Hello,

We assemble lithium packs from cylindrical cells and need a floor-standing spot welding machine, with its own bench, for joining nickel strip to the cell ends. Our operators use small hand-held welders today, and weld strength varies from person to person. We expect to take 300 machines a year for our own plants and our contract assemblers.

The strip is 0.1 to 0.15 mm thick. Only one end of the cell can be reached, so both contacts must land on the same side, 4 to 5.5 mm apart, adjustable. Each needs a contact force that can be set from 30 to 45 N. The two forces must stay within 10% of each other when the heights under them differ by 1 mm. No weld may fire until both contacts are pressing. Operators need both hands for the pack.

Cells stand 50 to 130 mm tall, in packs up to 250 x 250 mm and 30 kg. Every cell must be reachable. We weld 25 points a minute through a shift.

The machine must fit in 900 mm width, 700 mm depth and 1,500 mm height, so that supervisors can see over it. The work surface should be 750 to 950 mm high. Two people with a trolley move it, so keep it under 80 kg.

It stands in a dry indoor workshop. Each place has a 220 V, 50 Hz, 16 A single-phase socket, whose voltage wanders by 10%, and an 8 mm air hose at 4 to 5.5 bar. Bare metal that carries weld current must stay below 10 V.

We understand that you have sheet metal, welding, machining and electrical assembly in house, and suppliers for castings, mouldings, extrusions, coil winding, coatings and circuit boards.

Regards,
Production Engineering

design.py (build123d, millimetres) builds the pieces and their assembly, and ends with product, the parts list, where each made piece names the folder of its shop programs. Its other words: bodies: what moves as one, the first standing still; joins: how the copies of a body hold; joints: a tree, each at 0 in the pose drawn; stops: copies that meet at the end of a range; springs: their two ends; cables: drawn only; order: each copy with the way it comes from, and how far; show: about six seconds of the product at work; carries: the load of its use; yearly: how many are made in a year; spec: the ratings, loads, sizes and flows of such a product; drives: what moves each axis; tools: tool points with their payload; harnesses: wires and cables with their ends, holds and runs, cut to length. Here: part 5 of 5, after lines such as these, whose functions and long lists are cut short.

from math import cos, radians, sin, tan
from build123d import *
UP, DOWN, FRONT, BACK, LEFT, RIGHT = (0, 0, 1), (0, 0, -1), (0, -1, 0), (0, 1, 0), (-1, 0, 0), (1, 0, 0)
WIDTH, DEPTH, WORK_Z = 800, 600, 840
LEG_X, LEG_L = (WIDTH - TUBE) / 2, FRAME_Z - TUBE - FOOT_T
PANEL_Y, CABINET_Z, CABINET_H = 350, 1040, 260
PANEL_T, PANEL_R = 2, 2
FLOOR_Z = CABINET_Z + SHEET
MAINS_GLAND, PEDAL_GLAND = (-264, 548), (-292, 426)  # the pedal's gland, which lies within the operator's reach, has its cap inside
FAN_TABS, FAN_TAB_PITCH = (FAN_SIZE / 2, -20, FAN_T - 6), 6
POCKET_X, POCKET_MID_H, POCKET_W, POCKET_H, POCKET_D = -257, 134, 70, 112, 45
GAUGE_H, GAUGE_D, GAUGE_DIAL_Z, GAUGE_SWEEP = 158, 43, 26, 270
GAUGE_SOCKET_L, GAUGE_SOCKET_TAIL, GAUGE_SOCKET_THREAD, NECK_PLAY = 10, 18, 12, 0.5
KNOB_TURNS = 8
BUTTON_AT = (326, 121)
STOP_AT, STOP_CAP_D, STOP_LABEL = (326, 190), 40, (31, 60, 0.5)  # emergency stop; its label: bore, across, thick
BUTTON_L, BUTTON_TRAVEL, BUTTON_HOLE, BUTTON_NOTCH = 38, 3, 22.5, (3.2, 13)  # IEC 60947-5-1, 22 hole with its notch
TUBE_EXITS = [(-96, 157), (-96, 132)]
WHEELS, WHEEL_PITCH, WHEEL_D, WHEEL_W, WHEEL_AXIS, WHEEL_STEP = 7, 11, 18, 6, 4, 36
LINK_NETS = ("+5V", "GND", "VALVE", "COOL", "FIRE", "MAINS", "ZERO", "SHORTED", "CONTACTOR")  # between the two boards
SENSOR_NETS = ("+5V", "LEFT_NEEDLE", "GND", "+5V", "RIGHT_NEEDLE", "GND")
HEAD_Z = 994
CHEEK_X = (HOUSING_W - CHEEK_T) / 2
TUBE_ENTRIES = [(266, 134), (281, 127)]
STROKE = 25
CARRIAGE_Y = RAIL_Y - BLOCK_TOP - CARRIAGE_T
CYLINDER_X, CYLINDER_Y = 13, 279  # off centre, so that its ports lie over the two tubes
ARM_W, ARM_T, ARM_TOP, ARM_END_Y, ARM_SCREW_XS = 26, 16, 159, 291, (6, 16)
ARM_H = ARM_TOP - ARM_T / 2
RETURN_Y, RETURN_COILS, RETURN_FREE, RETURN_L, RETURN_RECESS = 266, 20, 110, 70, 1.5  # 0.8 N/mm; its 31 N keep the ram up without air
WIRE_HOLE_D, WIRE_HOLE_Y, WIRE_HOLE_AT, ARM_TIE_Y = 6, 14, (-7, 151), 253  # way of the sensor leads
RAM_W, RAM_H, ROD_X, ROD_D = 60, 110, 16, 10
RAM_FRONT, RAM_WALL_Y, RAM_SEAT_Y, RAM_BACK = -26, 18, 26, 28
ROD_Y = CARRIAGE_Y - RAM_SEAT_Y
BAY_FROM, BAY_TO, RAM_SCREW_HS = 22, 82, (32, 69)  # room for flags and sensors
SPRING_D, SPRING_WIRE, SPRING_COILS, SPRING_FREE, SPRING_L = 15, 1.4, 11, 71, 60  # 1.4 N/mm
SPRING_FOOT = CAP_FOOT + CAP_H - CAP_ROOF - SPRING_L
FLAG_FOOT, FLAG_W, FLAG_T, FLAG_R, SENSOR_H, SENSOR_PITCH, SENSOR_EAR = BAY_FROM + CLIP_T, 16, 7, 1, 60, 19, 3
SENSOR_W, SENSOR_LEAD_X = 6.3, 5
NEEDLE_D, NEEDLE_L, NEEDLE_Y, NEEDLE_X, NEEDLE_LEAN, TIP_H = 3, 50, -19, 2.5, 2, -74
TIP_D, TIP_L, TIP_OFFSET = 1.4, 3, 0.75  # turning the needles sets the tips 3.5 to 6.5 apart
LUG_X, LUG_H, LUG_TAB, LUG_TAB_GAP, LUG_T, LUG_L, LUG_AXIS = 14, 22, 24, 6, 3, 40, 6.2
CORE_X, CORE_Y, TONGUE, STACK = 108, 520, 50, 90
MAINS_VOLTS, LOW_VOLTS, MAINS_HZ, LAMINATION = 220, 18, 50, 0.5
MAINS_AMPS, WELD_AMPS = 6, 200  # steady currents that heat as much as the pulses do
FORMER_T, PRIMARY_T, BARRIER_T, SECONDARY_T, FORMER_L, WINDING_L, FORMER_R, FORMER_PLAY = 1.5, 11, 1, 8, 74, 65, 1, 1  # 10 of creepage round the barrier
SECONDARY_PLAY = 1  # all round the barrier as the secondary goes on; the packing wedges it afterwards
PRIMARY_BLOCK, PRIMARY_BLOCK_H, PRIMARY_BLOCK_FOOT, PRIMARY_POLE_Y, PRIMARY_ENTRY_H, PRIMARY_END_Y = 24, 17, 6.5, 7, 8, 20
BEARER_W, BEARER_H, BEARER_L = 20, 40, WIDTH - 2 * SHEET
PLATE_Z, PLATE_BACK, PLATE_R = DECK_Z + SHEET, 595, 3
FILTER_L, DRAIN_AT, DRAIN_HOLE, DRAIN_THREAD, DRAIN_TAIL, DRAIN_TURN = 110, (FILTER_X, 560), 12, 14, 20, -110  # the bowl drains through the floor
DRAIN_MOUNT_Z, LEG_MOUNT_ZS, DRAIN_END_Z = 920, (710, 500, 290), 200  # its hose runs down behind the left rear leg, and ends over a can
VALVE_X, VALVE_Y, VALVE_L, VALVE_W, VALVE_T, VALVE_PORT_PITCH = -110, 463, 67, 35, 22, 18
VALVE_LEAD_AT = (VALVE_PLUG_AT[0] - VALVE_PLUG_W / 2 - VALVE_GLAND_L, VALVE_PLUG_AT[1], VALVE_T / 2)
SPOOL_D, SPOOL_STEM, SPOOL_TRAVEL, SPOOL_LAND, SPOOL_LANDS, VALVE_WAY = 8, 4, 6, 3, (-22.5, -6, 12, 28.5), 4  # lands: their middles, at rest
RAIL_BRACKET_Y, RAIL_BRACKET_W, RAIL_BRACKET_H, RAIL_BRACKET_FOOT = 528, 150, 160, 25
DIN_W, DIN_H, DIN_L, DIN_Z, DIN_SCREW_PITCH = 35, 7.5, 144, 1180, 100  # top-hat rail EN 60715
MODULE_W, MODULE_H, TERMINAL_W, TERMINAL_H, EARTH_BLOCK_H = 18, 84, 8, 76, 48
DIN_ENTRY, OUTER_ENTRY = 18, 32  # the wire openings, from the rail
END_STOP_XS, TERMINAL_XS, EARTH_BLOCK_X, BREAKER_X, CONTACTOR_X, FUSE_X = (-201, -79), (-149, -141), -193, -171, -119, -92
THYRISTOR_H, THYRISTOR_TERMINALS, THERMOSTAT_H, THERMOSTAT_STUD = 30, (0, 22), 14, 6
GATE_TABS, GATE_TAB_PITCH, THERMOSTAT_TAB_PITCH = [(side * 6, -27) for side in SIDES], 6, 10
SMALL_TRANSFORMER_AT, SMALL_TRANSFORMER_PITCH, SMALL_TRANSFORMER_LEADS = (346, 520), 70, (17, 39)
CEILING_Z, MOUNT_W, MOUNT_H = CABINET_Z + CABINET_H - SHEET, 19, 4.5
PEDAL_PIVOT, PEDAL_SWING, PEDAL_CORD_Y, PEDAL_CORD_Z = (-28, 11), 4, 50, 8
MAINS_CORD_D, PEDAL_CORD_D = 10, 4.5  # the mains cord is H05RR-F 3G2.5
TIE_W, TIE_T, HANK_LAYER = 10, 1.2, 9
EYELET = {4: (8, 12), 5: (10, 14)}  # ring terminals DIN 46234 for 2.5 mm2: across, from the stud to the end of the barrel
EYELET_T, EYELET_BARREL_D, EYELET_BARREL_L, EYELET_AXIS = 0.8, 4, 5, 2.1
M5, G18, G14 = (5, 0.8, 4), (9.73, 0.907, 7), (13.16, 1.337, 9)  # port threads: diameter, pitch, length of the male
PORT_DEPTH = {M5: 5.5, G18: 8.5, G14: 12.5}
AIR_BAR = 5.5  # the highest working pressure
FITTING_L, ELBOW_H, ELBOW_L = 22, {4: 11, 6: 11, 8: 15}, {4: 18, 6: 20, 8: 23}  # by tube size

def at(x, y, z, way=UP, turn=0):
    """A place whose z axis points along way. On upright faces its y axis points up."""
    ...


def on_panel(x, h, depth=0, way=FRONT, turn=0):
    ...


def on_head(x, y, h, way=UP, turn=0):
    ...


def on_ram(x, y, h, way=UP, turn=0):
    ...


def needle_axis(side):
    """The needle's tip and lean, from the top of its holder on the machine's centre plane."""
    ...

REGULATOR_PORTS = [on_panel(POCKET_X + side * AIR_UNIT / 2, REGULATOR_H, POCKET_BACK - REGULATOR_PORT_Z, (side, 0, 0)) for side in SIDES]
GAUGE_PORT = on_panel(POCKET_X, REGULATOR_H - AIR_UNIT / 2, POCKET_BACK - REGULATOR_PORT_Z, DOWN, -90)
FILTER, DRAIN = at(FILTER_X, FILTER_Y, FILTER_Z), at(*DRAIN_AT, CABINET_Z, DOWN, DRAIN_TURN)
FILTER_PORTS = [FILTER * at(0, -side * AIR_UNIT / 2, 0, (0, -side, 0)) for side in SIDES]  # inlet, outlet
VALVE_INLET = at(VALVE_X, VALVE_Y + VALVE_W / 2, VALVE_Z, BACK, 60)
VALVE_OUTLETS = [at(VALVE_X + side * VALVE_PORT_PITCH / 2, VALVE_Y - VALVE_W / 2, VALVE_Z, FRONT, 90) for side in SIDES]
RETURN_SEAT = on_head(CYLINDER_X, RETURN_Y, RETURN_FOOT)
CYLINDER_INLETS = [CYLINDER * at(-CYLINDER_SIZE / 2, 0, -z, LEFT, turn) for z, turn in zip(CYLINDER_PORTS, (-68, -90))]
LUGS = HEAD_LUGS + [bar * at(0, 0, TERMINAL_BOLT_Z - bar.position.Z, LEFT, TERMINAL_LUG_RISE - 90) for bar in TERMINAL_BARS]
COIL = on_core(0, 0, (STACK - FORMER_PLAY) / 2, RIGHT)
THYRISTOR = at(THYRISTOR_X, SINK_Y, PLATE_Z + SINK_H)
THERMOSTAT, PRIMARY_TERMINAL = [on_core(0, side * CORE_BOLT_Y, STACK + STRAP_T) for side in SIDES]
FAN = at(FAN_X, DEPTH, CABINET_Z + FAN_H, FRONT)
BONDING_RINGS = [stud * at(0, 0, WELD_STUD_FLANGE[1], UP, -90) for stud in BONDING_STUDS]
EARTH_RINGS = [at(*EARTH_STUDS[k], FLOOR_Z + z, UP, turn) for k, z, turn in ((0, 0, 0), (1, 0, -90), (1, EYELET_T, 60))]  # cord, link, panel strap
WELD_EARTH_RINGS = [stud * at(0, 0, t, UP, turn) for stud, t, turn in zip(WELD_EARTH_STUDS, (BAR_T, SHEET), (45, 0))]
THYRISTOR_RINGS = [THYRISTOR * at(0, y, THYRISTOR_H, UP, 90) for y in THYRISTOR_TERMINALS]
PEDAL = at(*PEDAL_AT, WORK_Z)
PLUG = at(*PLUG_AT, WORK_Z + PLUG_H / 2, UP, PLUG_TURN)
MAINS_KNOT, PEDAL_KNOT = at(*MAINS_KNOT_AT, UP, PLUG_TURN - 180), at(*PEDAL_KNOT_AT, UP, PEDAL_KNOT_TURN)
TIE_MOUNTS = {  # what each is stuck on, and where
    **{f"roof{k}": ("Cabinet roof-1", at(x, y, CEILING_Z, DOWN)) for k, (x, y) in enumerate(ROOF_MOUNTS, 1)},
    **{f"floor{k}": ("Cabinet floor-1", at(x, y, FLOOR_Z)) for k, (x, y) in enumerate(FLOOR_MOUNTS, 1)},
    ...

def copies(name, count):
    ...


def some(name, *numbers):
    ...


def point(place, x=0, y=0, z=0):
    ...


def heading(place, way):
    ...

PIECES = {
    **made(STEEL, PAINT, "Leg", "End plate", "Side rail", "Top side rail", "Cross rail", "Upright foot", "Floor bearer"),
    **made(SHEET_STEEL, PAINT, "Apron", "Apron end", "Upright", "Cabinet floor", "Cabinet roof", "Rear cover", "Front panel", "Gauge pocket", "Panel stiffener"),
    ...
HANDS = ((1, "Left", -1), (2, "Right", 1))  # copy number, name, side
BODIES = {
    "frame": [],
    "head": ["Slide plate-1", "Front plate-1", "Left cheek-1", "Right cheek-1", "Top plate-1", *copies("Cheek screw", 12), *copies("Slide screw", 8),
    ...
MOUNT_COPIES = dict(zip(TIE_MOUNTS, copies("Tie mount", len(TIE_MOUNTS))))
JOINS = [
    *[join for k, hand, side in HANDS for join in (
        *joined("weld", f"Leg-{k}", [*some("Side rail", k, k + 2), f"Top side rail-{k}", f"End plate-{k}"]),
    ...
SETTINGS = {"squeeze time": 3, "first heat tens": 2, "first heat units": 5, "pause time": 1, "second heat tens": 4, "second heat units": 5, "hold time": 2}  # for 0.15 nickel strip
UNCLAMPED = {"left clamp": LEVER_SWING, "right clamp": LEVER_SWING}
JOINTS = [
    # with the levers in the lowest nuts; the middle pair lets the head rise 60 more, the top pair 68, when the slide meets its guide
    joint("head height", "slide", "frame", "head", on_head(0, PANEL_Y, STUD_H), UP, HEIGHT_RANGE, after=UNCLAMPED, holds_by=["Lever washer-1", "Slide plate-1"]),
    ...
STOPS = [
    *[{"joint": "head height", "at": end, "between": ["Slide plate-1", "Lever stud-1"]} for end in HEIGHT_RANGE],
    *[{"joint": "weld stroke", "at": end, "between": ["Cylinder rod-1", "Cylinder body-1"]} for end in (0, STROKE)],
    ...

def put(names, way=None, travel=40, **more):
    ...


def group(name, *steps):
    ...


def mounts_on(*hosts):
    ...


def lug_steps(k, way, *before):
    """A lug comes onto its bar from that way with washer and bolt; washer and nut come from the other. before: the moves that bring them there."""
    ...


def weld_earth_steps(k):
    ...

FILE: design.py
def bonding_steps(k, way):
    return [put(f"Bonding {name}-{k}", way) for name in ("stud", "terminal", "washer", "nut")]


def deck_steps(name, *front_screws, lift=25):
    """A unit is lifted in from behind and set on the bearers; its screws are brought in from front and back."""
    return [put(name, path=[[0, 0, lift], [0, 240, 0]]), put(some("Deck screw", *front_screws), path=[[0, 0, 25], [0, -160, 0]]),
            put(some("Deck screw", *[k + 1 for k in front_screws]), path=[[0, 0, 25], [0, 60, 0]])]


# lugs and ring terminals come crimped to their wires, which hang from them until the other end is fitted
# the screws of head and ram, but for covers and needles, are set with thread locker, and thyristor module and thermostat on heat paste
ORDER = [
    *[group(f"side frame {k}", put(f"Leg-{k}"), put(some("Side rail", k, k + 2), BACK), put(f"Leg-{k + 2}", BACK), put(f"Top side rail-{k}", UP),
            put(some("End plate", k, k + 2), DOWN), put(f"End plate-{k + 4}", BACK)) for k, hand, side in HANDS],
    group("bench",
          put("@side frame 1"), put(copies("Cross rail", 5), RIGHT), put("@side frame 2", RIGHT),
          put("Apron-1", FRONT, 100), put("Apron end-1", LEFT), put("Apron end-2", RIGHT), put(copies("Bench rivet nut", 6), UP)),
    *[group(f"upright {k}", put(f"Upright-{k}"), put(f"Upright foot-{k}", DOWN), put(some("Front clinch nut", 2 * k - 1, 2 * k), BACK),
            put(some("Rear clinch nut", 2 * k - 1, 2 * k), FRONT)) for k, hand, side in HANDS],
    group("floor", put("Cabinet floor-1"), put(some("Front clinch nut", 5, 6), BACK), put(some("Rear clinch nut", 5, 6), FRONT), put([*copies("Earth stud", 2), "Weld earth stud-2"], DOWN)),
    group("roof", put("Cabinet roof-1"), put(some("Rear clinch nut", 7, 8), FRONT)),

    group("cabinet",
          put("@floor"), put(copies("Floor bearer", 2), UP), put("@upright 1", LEFT), put("@roof", RIGHT), put("@upright 2", RIGHT),
          put(copies("Bearer rivet nut", 14), UP)),
    # both bars are brazed to the flat strip, which is then wound on a mandrel, left bar first; the whole coil is varnished last
    group("secondary", put("Secondary winding-1"), put("Left terminal bar-1", LEFT, 70), put("Right terminal bar-1", DOWN), put("Weld earth stud-1", DOWN)),
    group("coil",
          put("Coil former-1"), put("Primary winding-1", in_place="wound"), put("Coil barrier-1", in_place="wound"),
          put("@secondary", path=[[0, 0, SECONDARY_PLAY], [-90, 0, 0]]), put("Coil packing-1", RIGHT, 100),
          put("Bar cleat-1", BACK, 60), put(some("Cleat washer", 1, 2), UP), put(copies("Cleat screw", 2), UP),
          put(some("Cleat washer", 3, 4), DOWN), put(copies("Cleat nut", 2), DOWN)),
    group("transformer",
          put("Core E-1"), put("@coil", LEFT, 100),
          put("Core I-1", UP, 120), put(copies("Core foot", 2), DOWN), put(copies("Core strap", 2), UP), put(copies("Core washer", 4), UP), put(copies("Core screw", 4), UP, 120),
          put(["Thermostat-1", "Primary terminal-1"], UP), put("Primary terminal screw-1", UP), put(MOUNT_COPIES["core"], FRONT), put(MOUNT_COPIES["yoke"], RIGHT),
          *weld_earth_steps(1)),
    group("power unit",
          put("Power plate-1"), put(copies("Power plate nut", 6) + copies("Board standoff", 4), DOWN), put("Heat sink-1", UP), put(copies("Heat sink screw", 4), UP),
          put("Thyristor module-1", UP), put(copies("Thyristor screw", 2), UP), put("Control transformer-1", UP), put(copies("Control transformer screw", 2), UP, 60),
          put(copies("Thyristor terminal", 2), UP), put(copies("Terminal washer", 2), UP), put(copies("Terminal screw", 2), UP),
          put("Trigger board-1", UP), put(copies("Trigger board screw", 4), UP)),
    group("valve",
          put(["Solenoid valve-1", "Valve spool-1"]), put("Valve elbow-1", BACK), put(copies("Silencer", 2), BACK), put(copies("Outlet elbow", 2), FRONT)),
    group("mains unit",
          put("Mains plate-1"), put("Rail bracket-1", UP), put(copies("Mains plate nut", 2), DOWN), put(copies("Rail bracket nut", 2), FRONT),
          put("DIN rail-1", BACK), put(copies("DIN rail screw", 2), BACK), put("Contactor-1", RIGHT, 100), put("Fuse holder-1", RIGHT, 60),
          *[put(name, LEFT, 100) for name in ("Terminal block-2", "Terminal block-1", "Circuit breaker-1", "Earth block-1")],
          put("End clamp-1", LEFT), put("End clamp-2", RIGHT), put("@valve", UP), put(copies("Valve screw", 2), UP), put(mounts_on("Mains plate-1"), UP)),
    group("filter unit",
          put("Filter bracket-1"), put(copies("Filter bracket nut", 2), LEFT), put("Air filter-1", RIGHT), put(copies("Filter screw", 2), RIGHT, 50),
          put("Air fitting-1", BACK), put("Air fitting-2", FRONT), put(MOUNT_COPIES["filter"], RIGHT)),
    group("bezel", put("Controller bezel-1"), put(copies("Bezel insert", 4), BACK), put("Controller overlay-1", FRONT)),
    group("control board",
          put("Control board-1"), put([*copies("Display", 2), "Weld lamp-1"], FRONT), put(["Thumbwheel switch-1", *copies("Thumbwheel", WHEELS)], FRONT),
          put(["Test switch-1", "Test button-1"], FRONT)),
    group("panel",
          put("Front panel-1"), put("Gauge pocket-1", BACK), put(copies("Panel stiffener", 2), BACK), put(copies("Weld nut", 6), BACK),
          put(copies("Roof stud", 2), BACK), *bonding_steps(1, BACK),
          put(copies("Guide stud", 4), FRONT), put("Slide guide-1", BACK), put(copies("Guide nut", 4), BACK), put(copies("Panel grommet", 2), FRONT),
          put("Gauge connector-1", FRONT, 70), put("Gauge connector nut-1", BACK),
          put(["Gauge case-1", "Gauge dial-1", "Gauge pointer-1", "Gauge glass-1"], FRONT, 60),
          put(["Regulator body-1", "Regulator knob-1"], BACK, 60), put("Regulator nut-1", FRONT, 60),
          put("Air fitting-3", LEFT), put("Air fitting-4", RIGHT), put("Gauge elbow-1", DOWN),
          put(["Power switch-1", "Power button-1"], FRONT, 50), put("Power switch nut-1", BACK, 50),
          put("Stop label-1", FRONT), put(["Stop switch-1", "Stop button-1"], FRONT, 50), put("Stop switch nut-1", BACK, 50),
          put("@bezel", FRONT), put(copies("Board spacer", 4), BACK), put("@control board", BACK), put(copies("Control board screw", 4), BACK)),
    *[group(f"barrel {k}", put(f"Spring barrel-{k}"), put(f"Lock ring-{k + 2}", DOWN), put(f"Lock ring-{k}", DOWN)) for k, hand, side in HANDS],
    *[group(f"holder {k}",
            put(f"{hand} holder-1"), put(f"Guide pin-{k}", UP), put(f"Insulating bush-{k}", UP), put(f"Needle-{k}", heading(needle_axis(side), DOWN)),
            put(f"Needle screw-{k}", FRONT), put(f"{hand} lead bar-1", (side, 0, 0)), put(some("Bar screw", k, k + 2), (side, 0, 0)))
      for k, hand, side in HANDS],
    group("ram",
          put("Ram body-1"), put(some("Rod bush", 1, 2) + copies("Pin bush", 2), DOWN), put(some("Rod bush", 3, 4) + ["Wire bush-1"], UP),
          put(copies("Firing sensor", 2), FRONT), put(copies("Sensor screw", 4), FRONT, 50), put(copies("Firing flag", 2), FRONT),
          put(copies("Guide rod", 2), DOWN, 140), put(copies("Stop clip", 2), FRONT), put(copies("Flag screw", 2), FRONT),
          put("@barrel 1", UP), put("@barrel 2", UP, 70), put(copies("Spring seat", 2), UP, 50), put(copies("Needle spring", 2), UP, 50), put(copies("Force cap", 2), UP, 60)),
    group("spring post", put("Spring bracket-1"), put("Spring post-1", UP), put("Spring post screw-1", DOWN)),
    group("head",
          put("Front plate-1"), put(["Guide rail-1", "Guide block-1"], FRONT), put("Rail screw-1", FRONT),
          put("Rail screw-2", FRONT, aside={"Guide block-1": [0, 0, 10]}), put("Rail screw-3", FRONT, aside={"Guide block-1": [0, 0, -20]}),
          put("Carriage plate-1", FRONT), put(copies("Block screw", 4) + ["Wire bush-2"], FRONT),
          put("@spring post", BACK), put(copies("Spring bracket screw", 2), BACK), put("Return spring-1", UP, 60),
          put("Drive arm-1", path=[[0, 0, 2], [0, 50, 0]]), put(copies("Arm screw", 2), FRONT),
          put("@ram", FRONT), put(copies("Ram washer", 2), FRONT), put(copies("Ram screw", 2), FRONT, 60), put("Arm guard-1", UP, 90), put(copies("Guard screw", 2), FRONT, 50),
          put("@holder 1", DOWN, 80), put("@holder 2", DOWN, 140), put(copies("Insulating washer", 2), DOWN), put(copies("Holder washer", 2), DOWN),
          put(copies("Holder screw", 2), DOWN, 50),  # against a spanner on the rod's flats
          put("Ram cover-1", FRONT, 80), put(copies("Ram cover screw", 2), LEFT), put("Side cover-1", RIGHT), put(copies("Side cover screw", 2), RIGHT),
          put("Rod nut-1", UP), put("Floating joint-1", UP), put("Rod nut-2", UP),
          put(["Cylinder body-1", "Cylinder rod-1"], UP, 100), put(copies("Speed control", 2), LEFT, 50),
          *lug_steps(1, BACK), *lug_steps(2, BACK),  # tubes and weld leads go on while the housing is open
          put("Right cheek-1", RIGHT), put("Top plate-1", UP), put(copies("Cylinder screw", 4), UP), put(some("Cheek screw", *range(7, 13)), RIGHT),
          put("Left cheek-1", LEFT), put(copies("Cheek screw", 6), LEFT), put(copies("Cheek grommet", 2), LEFT),
          put("Slide plate-1", BACK), put(copies("Slide screw", 8), BACK)),
    group("rear cover", put("Rear cover-1"), *bonding_steps(2, FRONT), put("Fan-1", FRONT), put(copies("Fan screw", 4), BACK), put(copies("Fan nut", 4), FRONT)),

    put("@bench"), put("Worktop-1", UP), put(copies("Worktop screw", 2), UP), put("Apron strip-1", UP),
    put("@cabinet", UP), put(copies("Upright washer", 4), UP),
    *[put(some("Upright screw", 2 * k - 1, 2 * k), path=[[0, 0, 35], [-side * 60, 0, 0]]) for k, hand, side in HANDS],
    put(["Mains gland-1", "Drain union-1"], DOWN), put(["Mains gland nut-1", "Drain union nut-1"], UP), put("Pedal gland-1", UP), put("Pedal gland nut-1", DOWN),
    put(copies("Earth terminal", 2), UP), put("Earth terminal-3", UP), put(copies("Earth washer", 2), UP), put(copies("Earth nut", 2), UP),
    put(mounts_on("Cabinet roof-1"), path=[[0, 0, -30], [0, 90, 0]]), put(mounts_on("Upright-2"), path=[[-30, 0, 0], [0, 150, 0]]),
    put(mounts_on("Cabinet floor-1", "Floor bearer-1"), path=[[0, 0, 30], [0, -130, 0]]), put(mounts_on("Upright-1", "Leg-3"), BACK),
    *deck_steps("@transformer", 7, 9, lift=BEARER_H + 5), *weld_earth_steps(2),
    *deck_steps("@power unit", 11, 13), *deck_steps("@mains unit", 3, 5), *deck_steps("@filter unit", 1),
    put("@panel", FRONT, 120), put(copies("Panel screw", 6), FRONT),
    put(copies("Roof nut", 2), path=[[0, 20, 0], [0, 0, -25], [0, 240, 0]]),
    put("@head", FRONT, 60), put(copies("Lever washer", 2), FRONT), put(copies("Lever spring washer", 2), FRONT),
    *[put([f"Lever stud-{k}", f"Lever handle-{k}"], FRONT) for k, hand, side in HANDS],
    *[step for k in (4, 3) for step in lug_steps(k, LEFT, [0, 0, 60], [0, 140, 0])],  # from the open back
    put(["Foot switch-1", "Treadle-1"], UP), put("Mains plug-1", UP), put("Cord tie-1", in_place="tied"),
    put("@rear cover", BACK, 60), put(copies("Rear cover screw", 8), BACK),
]


def end(copy, by, place, offset, out, **more):
    return {"on": copy, "by": by, "at": point(place, *offset), "out": heading(place, out), **more}


def socket(board, reference, **more):
    return {"board": board, "ref": reference, **more}


def straight_end(k):
    return end(f"Air fitting-{k}", "fitting", (FILTER_PORTS + REGULATOR_PORTS)[k - 1], (0, 0, FITTING_L), UP)


def elbow_end(copy, place, tube, **more):
    return end(copy, "fitting", place, (ELBOW_L[tube], 0, ELBOW_H[tube]), RIGHT, **more)


def lug_end(k, bar):
    return end(bar, "ring M8", LUGS[k - 1], (0, LUG_L, LUG_AXIS), BACK, drawn=f"Cable lug-{k}", after=f"Lug nut-{k}")


def rail_end(copy, x, way, high=MODULE_H, entry=DIN_ENTRY):
    return end(copy, "ferrule", at(x, RAIL_BRACKET_Y + DIN_H + entry, DIN_Z, way), (0, 0, high / 2), UP)


def terminal_end(k, way, entry=DIN_ENTRY):
    """The first block is neutral, the second live."""
    return rail_end(f"Terminal block-{k}", TERMINAL_XS[k - 1], way, TERMINAL_H, entry)


def earth_block_end(way):
    return rail_end("Earth block-1", EARTH_BLOCK_X, way, EARTH_BLOCK_H)


def breaker_end(side, way):
    return rail_end("Circuit breaker-1", BREAKER_X + side * MODULE_W / 2, way)


def contactor_end(side, way):
    return rail_end("Contactor-1", CONTACTOR_X + side * MODULE_W / 2, way, entry=DIN_ENTRY if side else OUTER_ENTRY)


def winding_end(side):
    return end("Primary winding-1", "solder", COIL, (PRIMARY_END_Y, (STACK + FORMER_PLAY + PRIMARY_T) / 2 + FORMER_T, side * WINDING_L / 2), (0, 0, side))


def primary_end(side, pole):
    """The front pole is neutral, the rear one live."""
    return end("Primary terminal-1", "ferrule", PRIMARY_TERMINAL, (side * PRIMARY_BLOCK / 2, pole * PRIMARY_POLE_Y, PRIMARY_ENTRY_H), (side, 0, 0))


def ring_end(copy, d, terminal, place):
    return end(copy, f"ring M{d}", place, (0, EYELET[d][1], EYELET_AXIS), BACK, drawn=terminal)


def thyristor_end(k):
    return ring_end("Thyristor module-1", 5, f"Thyristor terminal-{k}", THYRISTOR_RINGS[k - 1])


def earth_end(stud, k):
    return ring_end(f"Earth stud-{stud}", 5, f"Earth terminal-{k}", EARTH_RINGS[k - 1])


def weld_earth_end(k):
    return {**ring_end(f"Weld earth stud-{k}", 5, f"Weld earth terminal-{k}", WELD_EARTH_RINGS[k - 1]), "after": f"Weld earth nut-{k}"}


def bonding_end(k):
    return ring_end(f"Bonding stud-{k}", 4, f"Bonding terminal-{k}", BONDING_RINGS[k - 1])


def small_transformer_end(side):
    """The primary's leads are on its left, the secondary's on its right."""
    reach, high = SMALL_TRANSFORMER_LEADS
    return end("Control transformer-1", "lead", at(*SMALL_TRANSFORMER_AT, PLATE_Z), (side * reach, 0, high), UP, row=list(BACK), pitch=5)


def ties(d, *names, side=0, **more):
    """For a bundle of that diameter, which lies on the middle of the mounts or to one side of it."""
    return {name: {"tie": MOUNT_COPIES[name], "at": point(place, 0, side * (d + 0.2) / 2, MOUNT_H + (d + 0.5) / 2), "along": heading(place, RIGHT), **more}
            for name, (host, place) in TIE_MOUNTS.items() if name in names}


def pair(name, after, start, finish, run, wires, amps):
    """Two twisted wires; each is given by its net, its two pins, and its size and colour."""
    return {"name": name, "after": after, "ends": {"a": start, "b": finish}, "holds": ties(PAIR_D, *run), "runs": [{"via": ["a", *run, "b"], "cover": "twisted"}],
            "wires": [[net, f"a.{a}", f"b.{b}", wire, amps] for net, a, b, wire in wires]}


def link(name, net, wire, start, finish, *run, amps=MAINS_AMPS, after="Panel screw-1"):
    return {"name": name, "after": after, "ends": {"a": start, "b": finish}, "holds": ties(WIRE_D, *run), "runs": [["a", *run, "b"]],
            "wires": [[net, "a.1", "b.1", wire, amps]]}


def air_tube(name, size, d, after, start, finish, run, holds=None, colour="blue"):
    return {"name": name, "after": after, "ends": {"a": start, "b": finish}, "holds": holds or {}, "runs": [["a", *run, "b"]],
            "cables": [{"kind": f"{colour} PU hose {size}", "d": d, "from": "a", "to": "b"}]}


def loop_points(knot, bend, reach, rise, roll):
    """The far end of one loop of a spare length that is folded to and fro through a knot."""
    eye = knot * Rot(0, -rise, 0) * Pos(reach - bend, 0, 0) * Rot(roll, 0, 0)
    return [point(eye * Rot(0, 0, angle), bend) for angle in range(-90, 91, 45)]


HEAD_TUBE_RUNS = [[135, "panel", 222, [-104, 270, 1185], [-92, 240, 1145], "cheek", 120], [115, "panel", 205, [-106, 278, 1165], [-96, 248, 1130], "cheek", 86]]
LIVE, NEUTRAL, EARTH, THIN_LIVE, THIN_NEUTRAL = "2.5 mm2 brown", "2.5 mm2 blue", "2.5 mm2 green-yellow", "0.75 mm2 red", "0.75 mm2 blue"
WIRE_D, LOOM_D, THIN_LOOM_D, PAIR_D = 3.7, 8.5, 5.5, 2.7
WELD_LEAD_LS = (288, 272)
LOOP_LENGTH = 2.4  # of a loop, over its reach
MAINS_STRANDS = [(1, 1), (-1, 1), (0, 0), (-1, -1), (1, -1)]  # places in the tie: side, layer
MAINS_LOOPS = [(136, 8, 180), (142, 166, 180), (128, 0, 180), (150, 179, 180)]  # reach, rise, roll
MAINS_TIES = {f"tie{k}": {"by": "Cord tie-1", "at": point(MAINS_KNOT, 0, side * MAINS_CORD_D / 2, layer * HANK_LAYER), "along": heading(MAINS_KNOT, RIGHT)}
              for k, (side, layer) in enumerate(MAINS_STRANDS)}
MAINS_HANK = [step for k, loop in enumerate(MAINS_LOOPS, 1) for step in (round(LOOP_LENGTH * loop[0]), *loop_points(MAINS_KNOT, 33, *loop), f"tie{k}")]
PEDAL_STRANDS = [point(PEDAL_KNOT, 0, y * PEDAL_CORD_D, z * PEDAL_CORD_D) for y, z in ((0, 1), (0, 0), (1, 1), (1, 0), (-1, 1), (-1, 0), (1, -1), (-1, -1), (0, -1))]
PEDAL_LOOPS = [(66, -22, 180), (70, 152, 180), (76, -12, 115), (60, 158, 215), (66, 3, 180), (88, 187, 0), (62, 16, 180), (58, 223, 25)]
PEDAL_HANK = [step for strand, loop in zip(PEDAL_STRANDS, PEDAL_LOOPS) for step in (strand, *loop_points(PEDAL_KNOT, 17, *loop))] + PEDAL_STRANDS[-1:]

# Supplies: mains 220 V, 16 A plug, D16 breaker, in pulses 55 A at 12 kW and 75 A at most; control transformer 18 V 15 VA behind a 0.5 A fuse; from it the trigger board
#   makes 24 V 0.3 A, unregulated, and 5 V 0.25 A; welding transformer 5.5 V, 3000 A in pulses, 200 A thermal; shop air 4 to 5.5 bar.
# Mains: cord > breaker > terminal blocks > contactor > thyristor pair > primary terminal > primary;
#   terminal block > fuse > emergency stop > power button > control transformer, and on through the trigger board's relay to the contactor coil.
# Weld current: secondary > terminal bars > weld leads > lead bars > holders > needles. The coil barrier parts it from the mains, and its left bar is earthed.
# Trigger board: drives the thyristor gates, the valve (24 V 3 W) and the fan (24 V 2 W); the thermostat, or a shorted thyristor, drops the contactor.
# Control board: reads the thumbwheels, both firing sensors and the foot switch; the board link brings it 5 V and takes its orders.
# Air: inlet > filter > regulator and gauge > valve > down tube and up tube > speed controls > cylinder. Water: filter > drain tube > union > drain hose.
HARNESSES = [
    air_tube("Filter tube", "8x5", 8, "Panel screw-1", straight_end(2), straight_end(3), [69, "filter", 98], ties(8, "filter")),
    air_tube("Drain tube", "6x4", 6, "Deck screw-2", end("Air filter-1", "fitting", FILTER, (0, 0, -FILTER_L), DOWN),
             end("Drain union-1", "fitting", DRAIN, (0, 0, -DRAIN_TAIL), DOWN), [56]),
    air_tube("Drain hose", "6x4", 6, "Deck screw-2", elbow_end("Drain union-1", DRAIN, 6),
             {"by": "open", "at": [-LEG_X, DEPTH + MOUNT_H + 3, DRAIN_END_Z], "out": list(UP)},
             [145, [-368, 614, 1022], [-382, 620, 985], "drain", 211, "leg1", 210, "leg2", 210, "leg3", 90], ties(6, "drain", "leg1", "leg2", "leg3"), "grey"),
    air_tube("Valve tube", "8x5", 8, "Panel screw-1", straight_end(4), elbow_end("Valve elbow-1", VALVE_INLET, 8), [140]),
    air_tube("Gauge tube", "4x2.5", 4, "Panel screw-1", elbow_end("Gauge elbow-1", GAUGE_PORT, 4),
             end("Gauge connector-1", "fitting", on_panel(POCKET_X, GAUGE_H, POCKET_D), (0, 0, -GAUGE_SOCKET_TAIL), DOWN), [140]),
    *[air_tube(name, "6x4", 6, "Speed control-2", elbow_end(f"Outlet elbow-{k + 1}", VALVE_OUTLETS[k], 6, after="Lever stud-2"),
               elbow_end(f"Speed control-{k + 1}", CYLINDER_INLETS[k], 6), HEAD_TUBE_RUNS[k],
               {"panel": {"by": f"Panel grommet-{k + 1}", "at": point(on_panel(*TUBE_EXITS[k], PANEL_T / 2)), "along": list(FRONT), "after": "Lever stud-2"},
                "cheek": {"by": f"Cheek grommet-{k + 1}", "at": point(on_head(-CHEEK_X, *TUBE_ENTRIES[k])), "along": list(RIGHT), "after": "Cheek grommet-2"}})
      for k, name in enumerate(("Down tube", "Up tube"))],
    *[{"name": f"{hand} weld lead", "after": f"Lug nut-{k}",
       "ends": {"coil": lug_end(k + 2, f"{hand} terminal bar-1"), "head": lug_end(k, f"{hand} lead bar-1")},
       "runs": [["coil", WELD_LEAD_LS[k - 1], [side * LUG_X, PANEL_Y, 1155], "head"]],
       "wires": [[f"WELD{k}", "coil.1", "head.1", "50 mm2 silicone flex black", WELD_AMPS]]} for k, hand, side in HANDS],
    {"name": "Mains cord", "after": "Cord tie-1",
     "ends": {"plug": end("Mains plug-1", "mould", PLUG, (0, 0, 0), RIGHT),
              "strip": {"by": "strip", "at": [*MAINS_GLAND, FLOOR_Z + 30], "along": list(UP)},
              "live": breaker_end(1, DOWN), "neutral": breaker_end(-1, DOWN), "earth": {**earth_end(1, 1), "fitted_in_place": True}},
     "holds": {"gland": {"by": "Mains gland-1", "at": [*MAINS_GLAND, CABINET_Z - 8], "along": list(UP)}, **MAINS_TIES},
     "runs": [["strip", 40, "gland", 230, "tie0", *MAINS_HANK, 49, "plug"],
              ["strip", 138, "live"], ["strip", 122, "neutral"], ["strip", 160, [-280, 552, 1108], [-298, 548, 1078], "earth"]],
     "cables": [{"kind": "3x2.5 black rubber cable", "d": MAINS_CORD_D, "from": "plug", "to": "strip",
                 "cores": [["L", "L", "L", "brown", MAINS_AMPS], ["N", "N", "N", "blue", MAINS_AMPS], ["PE", "PE", "PE", "green-yellow", 0]]}],
     "wires": [["L", "strip.L", "live.1", LIVE, MAINS_AMPS], ["N", "strip.N", "neutral.1", NEUTRAL, MAINS_AMPS], ["PE", "strip.PE", "earth.1", EARTH]]},
    link("Earth link", "PE", EARTH, earth_end(2, 2), earth_block_end(DOWN), 90, [-246, 483, 1064], [-240, 482, 1088], "plate", 100, [-212, 550, 1108], amps=0),
    link("Weld earth strap", "WELD1>PE", EARTH, weld_earth_end(1), weld_earth_end(2), 80, [-12, 558, 1064], amps=0, after="Weld earth nut-1"),
    link("Breaker live link", "L1", LIVE, breaker_end(1, UP), terminal_end(2, UP), 42),
    link("Breaker neutral link", "N1", NEUTRAL, breaker_end(-1, UP), terminal_end(1, UP), 70),
    link("Contactor live link", "L1", LIVE, terminal_end(2, DOWN), contactor_end(1, DOWN), 70),
    link("Contactor neutral link", "N1", NEUTRAL, terminal_end(1, DOWN), contactor_end(-1, DOWN), 42),
    link("Fuse link", "L1", LIVE, terminal_end(2, DOWN, OUTER_ENTRY), rail_end("Fuse holder-1", FUSE_X, DOWN), 100, amps=0.1),
    link("Coil link", "N1", THIN_NEUTRAL, terminal_end(1, DOWN, OUTER_ENTRY), contactor_end(0, DOWN), 52, amps=0.1),
    link("Primary link", "L3", LIVE, thyristor_end(2), primary_end(1, 1), 145),
    link("Primary start", "L3", LIVE, winding_end(-1), primary_end(-1, 1), 85, after="Primary terminal screw-1"),
    link("Primary finish", "N2", NEUTRAL, winding_end(1), primary_end(1, -1), 70, after="Primary terminal screw-1"),
    {"name": "Mains loom", "after": "Panel screw-1",
     "ends": {"live": contactor_end(1, UP), "neutral": contactor_end(-1, UP), "coil": contactor_end(0, UP), "fuse": rail_end("Fuse holder-1", FUSE_X, UP),
              "return": terminal_end(1, UP, OUTER_ENTRY), "primary": primary_end(-1, -1), "thyristor": thyristor_end(1),
              "control": small_transformer_end(-1), "relay": socket("Trigger board-1", "J8"),
              "button": end("Power switch-1", "screw", on_panel(*BUTTON_AT), (0, 0, -BUTTON_L), DOWN, row=list(RIGHT), pitch=8),
              "stop": end("Stop switch-1", "screw", on_panel(*STOP_AT), (0, 0, -BUTTON_L), DOWN, row=list(RIGHT), pitch=8)},
     "holds": {"fork": {"at": point(TIE_MOUNTS["roof1"][1], -30, 0, MOUNT_H + LOOM_D / 2), "along": list(RIGHT)},
               **ties(LOOM_D, "roof1", "roof2", "roof3"), **ties(WIRE_D, "yoke"), **ties(THIN_LOOM_D, "roof4", "roof5", "wall2", "wall3")},
     "runs": [["live", 92, "fork", 30, "roof1", 65, "roof2", 80, "roof3", 148, "yoke", 82, "thyristor"], ["neutral", 108, "fork"], ["coil", 104, "fork"], ["fuse", 82, "fork"],
              ["return", 140, "fork"], ["roof2", 130, "primary"], ["roof3", 80, "roof4", 110, "roof5", 125, "wall2", 130, "control"],
              ["wall2", 85, "wall3", 115, "button"], ["wall3", 130, "stop"], ["wall3", 150, "relay"]],
     "wires": [["L2", "live.1", "thyristor.1", LIVE, MAINS_AMPS], ["N2", "neutral.1", "primary.1", NEUTRAL, MAINS_AMPS],
               ["L4", "fuse.1", "stop.1", THIN_LIVE, 0.1], ["L7", "stop.2", "button.1", THIN_LIVE, 0.1], ["L5", "button.2", "relay.4", THIN_LIVE, 0.1], ["L5", "relay.3", "control.1", THIN_LIVE, 0.1],
               ["L6", "relay.1", "coil.1", THIN_LIVE, 0.1], ["N1", "return.1", "control.2", THIN_NEUTRAL, 0.1]]},
    {"name": "Pedal lead", "after": "Cord tie-1",
     "ends": {"pedal": end("Foot switch-1", "lead", PEDAL, (0, PEDAL_CORD_Y, PEDAL_CORD_Z), BACK),
              "board": socket("Control board-1", "J2", fitted_in_place=True)},
     "holds": {"gland": {"by": "Pedal gland-1", "at": [*PEDAL_GLAND, FLOOR_Z + 7], "along": list(UP)},
               **ties(PEDAL_CORD_D, "floor1", "floor2", "floor3", side=-1)},
     "runs": [{"via": ["gland", 1465, [*PEDAL_GLAND, 998], *PEDAL_HANK, [-321, 413, 960], [-325, 424, 915], [-322, 436, 868], "pedal"],
               "dressed": True},
              ["gland", 138, "floor1", 130, "floor2", 135, "floor3", 110, "board"]],
     "cables": [{"kind": "2x0.34 black cable", "d": PEDAL_CORD_D, "from": "pedal", "to": "board", "cores": [["PEDAL", "1", "1", "brown", 0.01], ["GND", "2", "2", "blue", 0.01]]}]},
    link("Panel earth strap", "PE", EARTH, earth_end(2, 3), bonding_end(1), 90, [-294, 502, 1070], "bearer1", 145, amps=0),
    link("Cover earth strap", "PE", EARTH, earth_block_end(UP), bonding_end(2), 130, amps=0),
    pair("Low-voltage supply", "Trigger board screw-4", small_transformer_end(1), socket("Trigger board-1", "J1"), [110],
         [("AC1", 1, 1, "0.5 mm2 yellow"), ("AC2", 2, 2, "0.5 mm2 yellow")], 0.7),
    *[pair(f"Gate lead {k + 1}", "Trigger board screw-4",
           end("Thyristor module-1", "spade 2.8", THYRISTOR, (*tabs, THYRISTOR_H), UP, row=list(BACK), pitch=GATE_TAB_PITCH), socket("Trigger board-1", f"J{k + 6}", keyed="numbered label"), [95],
           [(f"GATE{k + 1}", 1, 1, "0.5 mm2 yellow 600 V"), (f"CATHODE{k + 1}", 2, 2, "0.5 mm2 red 600 V")], 0.1) for k, tabs in enumerate(GATE_TABS)],
    pair("Thermostat lead", "Deck screw-14", end("Thermostat-1", "spade 4.8", THERMOSTAT, (0, 0, THERMOSTAT_H), UP, row=list(RIGHT), pitch=THERMOSTAT_TAB_PITCH),
         socket("Trigger board-1", "J3"), [105, "core", 115], [("+5V", 1, 1, "AWG24 silicone white"), ("COOL", 2, 2, "AWG24 silicone white")], 0.06),
    pair("Fan lead", "Deck screw-14", end("Fan-1", "spade 2.8", FAN, FAN_TABS, RIGHT, row=list(UP), pitch=FAN_TAB_PITCH), socket("Trigger board-1", "J2"),
         [140, "wall1", 115], [("+24V", 1, 1, "AWG24 red"), ("GND", 2, 2, "AWG24 black")], 0.09),
    {"name": "Valve lead", "after": "Cord tie-1",
     "ends": {"valve": end("Solenoid valve-1", "lead", at(VALVE_X, VALVE_Y, PLATE_Z), VALVE_LEAD_AT, LEFT), "board": socket("Trigger board-1", "J4")},
     "holds": {**ties(PEDAL_CORD_D, "bearer2"), **ties(PEDAL_CORD_D, "floor1", "floor2", "floor3", "floor4", side=1)},
     "runs": [["valve", 75, "bearer2", 95, "floor1", 130, "floor2", 135, "floor3", 105, "floor4", 130, "board"]],
     "cables": [{"kind": "2x0.34 grey cable", "d": PEDAL_CORD_D, "from": "valve", "to": "board",
                 "cores": [["+24V", "1", "1", "brown", 0.13], ["VALVE_COIL", "2", "2", "blue", 0.13]]}]},
    {"name": "Board link", "after": "Panel screw-1", "ends": {"a": socket("Trigger board-1", "J5"), "b": socket("Control board-1", "J1")}, "runs": [["a", 80, "b"]],
     "wires": [[net, f"a.{k + 1}", f"b.{k + 1}", f"AWG24 {colour}", 0.2 if k < 2 else 0.01]
               for k, (net, colour) in enumerate(zip(LINK_NETS, ("red", "black", "orange", "white", "yellow", "green", "blue", "grey", "violet")))]},
    {"name": "Sensor leads", "after": "Ram screw-2",
     "ends": {**{hand.lower(): end(f"Firing sensor-{k}", "lead", on_ram(side * ROD_X, RAM_WALL_Y, SENSOR_H), (-side * SENSOR_LEAD_X, -SENSOR_EAR / 2, SENSOR_W / 2), UP,
                                   row=list(RIGHT), pitch=1) for k, hand, side in HANDS},
              "board": socket("Control board-1", "J3", fitted_in_place=True, after="Lever stud-2")},
     "holds": {"fork": {"at": point(on_ram(0, WIRE_HOLE_Y - 6, BAY_TO - 7)), "along": list(UP)},
               "arm": {"tie": "Drive arm-1", "at": point(on_head(CYLINDER_X - ARM_W / 2 - 2.5, ARM_TIE_Y, ARM_H)), "along": list(BACK)},
               **ties(PAIR_D, "floor5", after="Lever stud-2")},
     "runs": [["left", 19, "fork"], ["right", 19, "fork"],
              {"via": ["fork", 140, point(on_ram(0, WIRE_HOLE_Y, RAM_H + 10)), point(on_head(WIRE_HOLE_AT[0], CARRIAGE_Y, WIRE_HOLE_AT[1])), "arm",
                       230, [0, PANEL_Y, 1130], "floor5", 135, "board"], "cover": "sleeve"}],
     "wires": [[net, f"{('left', 'right')[k // 3]}.{k % 3 + 1}", f"board.{k + 1}", f"AWG28 flex {('brown', 'black', 'blue')[k % 3]}", 0.02] for k, net in enumerate(SENSOR_NETS)]},
]

TIP_Z = HEAD_Z + TIP_H
SHOW_GAP = 8  # the head is set so far above the work
SHOW_LIFT = STROKE - SHOW_GAP
WELD = [
    {"move": {"pedal": PEDAL_SWING, "valve": SPOOL_TRAVEL}, "seconds": 0.2},
    {"move": {"weld stroke": SHOW_GAP}, "seconds": 0.15},
    {"move": {"weld stroke": STROKE, "left follow-up": SHOW_LIFT, "right follow-up": SHOW_LIFT}, "seconds": 0.3},
    {"move": {"pedal": 0, "valve": 0}, "seconds": 0.3},
    {"move": {"weld stroke": SHOW_GAP, "left follow-up": 0, "right follow-up": 0}, "seconds": 0.3},
    {"move": {"weld stroke": 0}, "seconds": 0.15},
]

product = {
    "name": "Pneumatic battery spot welder with bench",
    "yearly": 300,
    "pieces": PIECES,
    "bodies": BODIES,
    "joins": JOINS,
    "joints": JOINTS,
    "stops": STOPS,
    "springs": [*[{"copy": f"Needle spring-{k}", "from": [f"{hand.lower()} needle", point(on_ram(side * ROD_X, 0, SPRING_FOOT))],
                   "to": [f"{hand.lower()} cap", point(on_ram(side * ROD_X, 0, SPRING_FOOT + SPRING_L))]} for k, hand, side in HANDS],
                {"copy": "Return spring-1", "from": ["head", point(RETURN_SEAT)], "to": ["ram", point(RETURN_SEAT, z=RETURN_L)]}],
    # the cylinder has 491 mm2 of piston and the valve's pilot 50, at 4.5 and 5.5 bar
    "drives": [{"joint": "weld stroke", "by": ["Cylinder body-1", "Cylinder rod-1"], "rated": 220, "peak": 270, "speed": 200, "brake": False},
               {"joint": "valve", "by": ["Solenoid valve-1", "Valve spool-1"], "rated": 22, "peak": 27, "speed": 300, "brake": False}],
    "tools": [{"on": "Worktop-1", "at": [0, ROD_Y + NEEDLE_Y, WORK_Z], "payload_kg": 30},
              *[{"on": f"Needle-{k}", "at": [side * (NEEDLE_X - TIP_OFFSET), ROD_Y + NEEDLE_Y, TIP_Z], "payload_kg": 0} for k, hand, side in HANDS]],
    "carries": [{"on": ["Worktop-1"], "newtons": 415}],  # a pack of 30 kg and both needles
    "harnesses": HARNESSES,
    # a bought twist tie, which keeps the folded pedal lead in its hank
    "cables": [{"d": 2, "finish": "black plastic",
                "through": [["frame", point(turn, 0, 2 * PEDAL_CORD_D), heading(turn, UP)] for k in range(-4, 5) for turn in [PEDAL_KNOT * Pos(0.6 * k, 0, 0) * Rot(90 * k, 0, 0)]]}],
    "order": ORDER,
    "show": [
        {"move": {"power": BUTTON_TRAVEL}, "seconds": 0.3},
        {"move": {name: digit * WHEEL_STEP for name, digit in SETTINGS.items()}, "seconds": 0.6},
        {"move": {"air pressure": 180 * KNOB_TURNS, "gauge hand": 120, "left force": -720, "right force": -720, **UNCLAMPED}, "seconds": 1},
        {"move": {"head height": WORK_Z + SHOW_GAP - TIP_Z}, "seconds": 1.1},
        {"move": {"left clamp": 0, "right clamp": 0}, "seconds": 0.5},
        *WELD, *WELD,
    ],
    "spec": {
        "size": [WIDTH, 620, CABINET_Z + CABINET_H],
        "grams": 60000,
        "volts": MAINS_VOLTS,
        "watts": 12000,  # in pulses of three half waves
        "mates": [["Air fitting-1", "push-in 8"], ["Air filter-1", "G1/4 port", point(FILTER_PORTS[0]), list(BACK)],
                  *[["Front panel-1", "22 hole", point(on_panel(*place)), list(FRONT)] for place in (BUTTON_AT, STOP_AT)], ["Guide rail-1", "mini rail 15"], ["Guide block-1", "mini block 15"]],
        "flows": [{"of": "air", "bar": AIR_BAR, "in": point(FILTER_PORTS[0], z=FITTING_L - 2), "out": point(CYLINDER_INLETS[k], z=-PORT_DEPTH[M5] - 1),
                   "open": {"valve": SPOOL_TRAVEL * (1 - k)}, "shut": {"valve": SPOOL_TRAVEL * k}, "bore": 2} for k in range(2)],  # down, up
        "work": [{"drive": "weld stroke", "by": "fluid", "out": "weld stroke", "travel": STROKE, "newtons": 120, "rated": 220}],
        "loads": [{"on": f"Needle-{k}", "newtons": 60, "way": list(UP), "at": [side * (NEEDLE_X - TIP_OFFSET), ROD_Y + NEEDLE_Y, TIP_Z]} for k, hand, side in HANDS],
    },
}
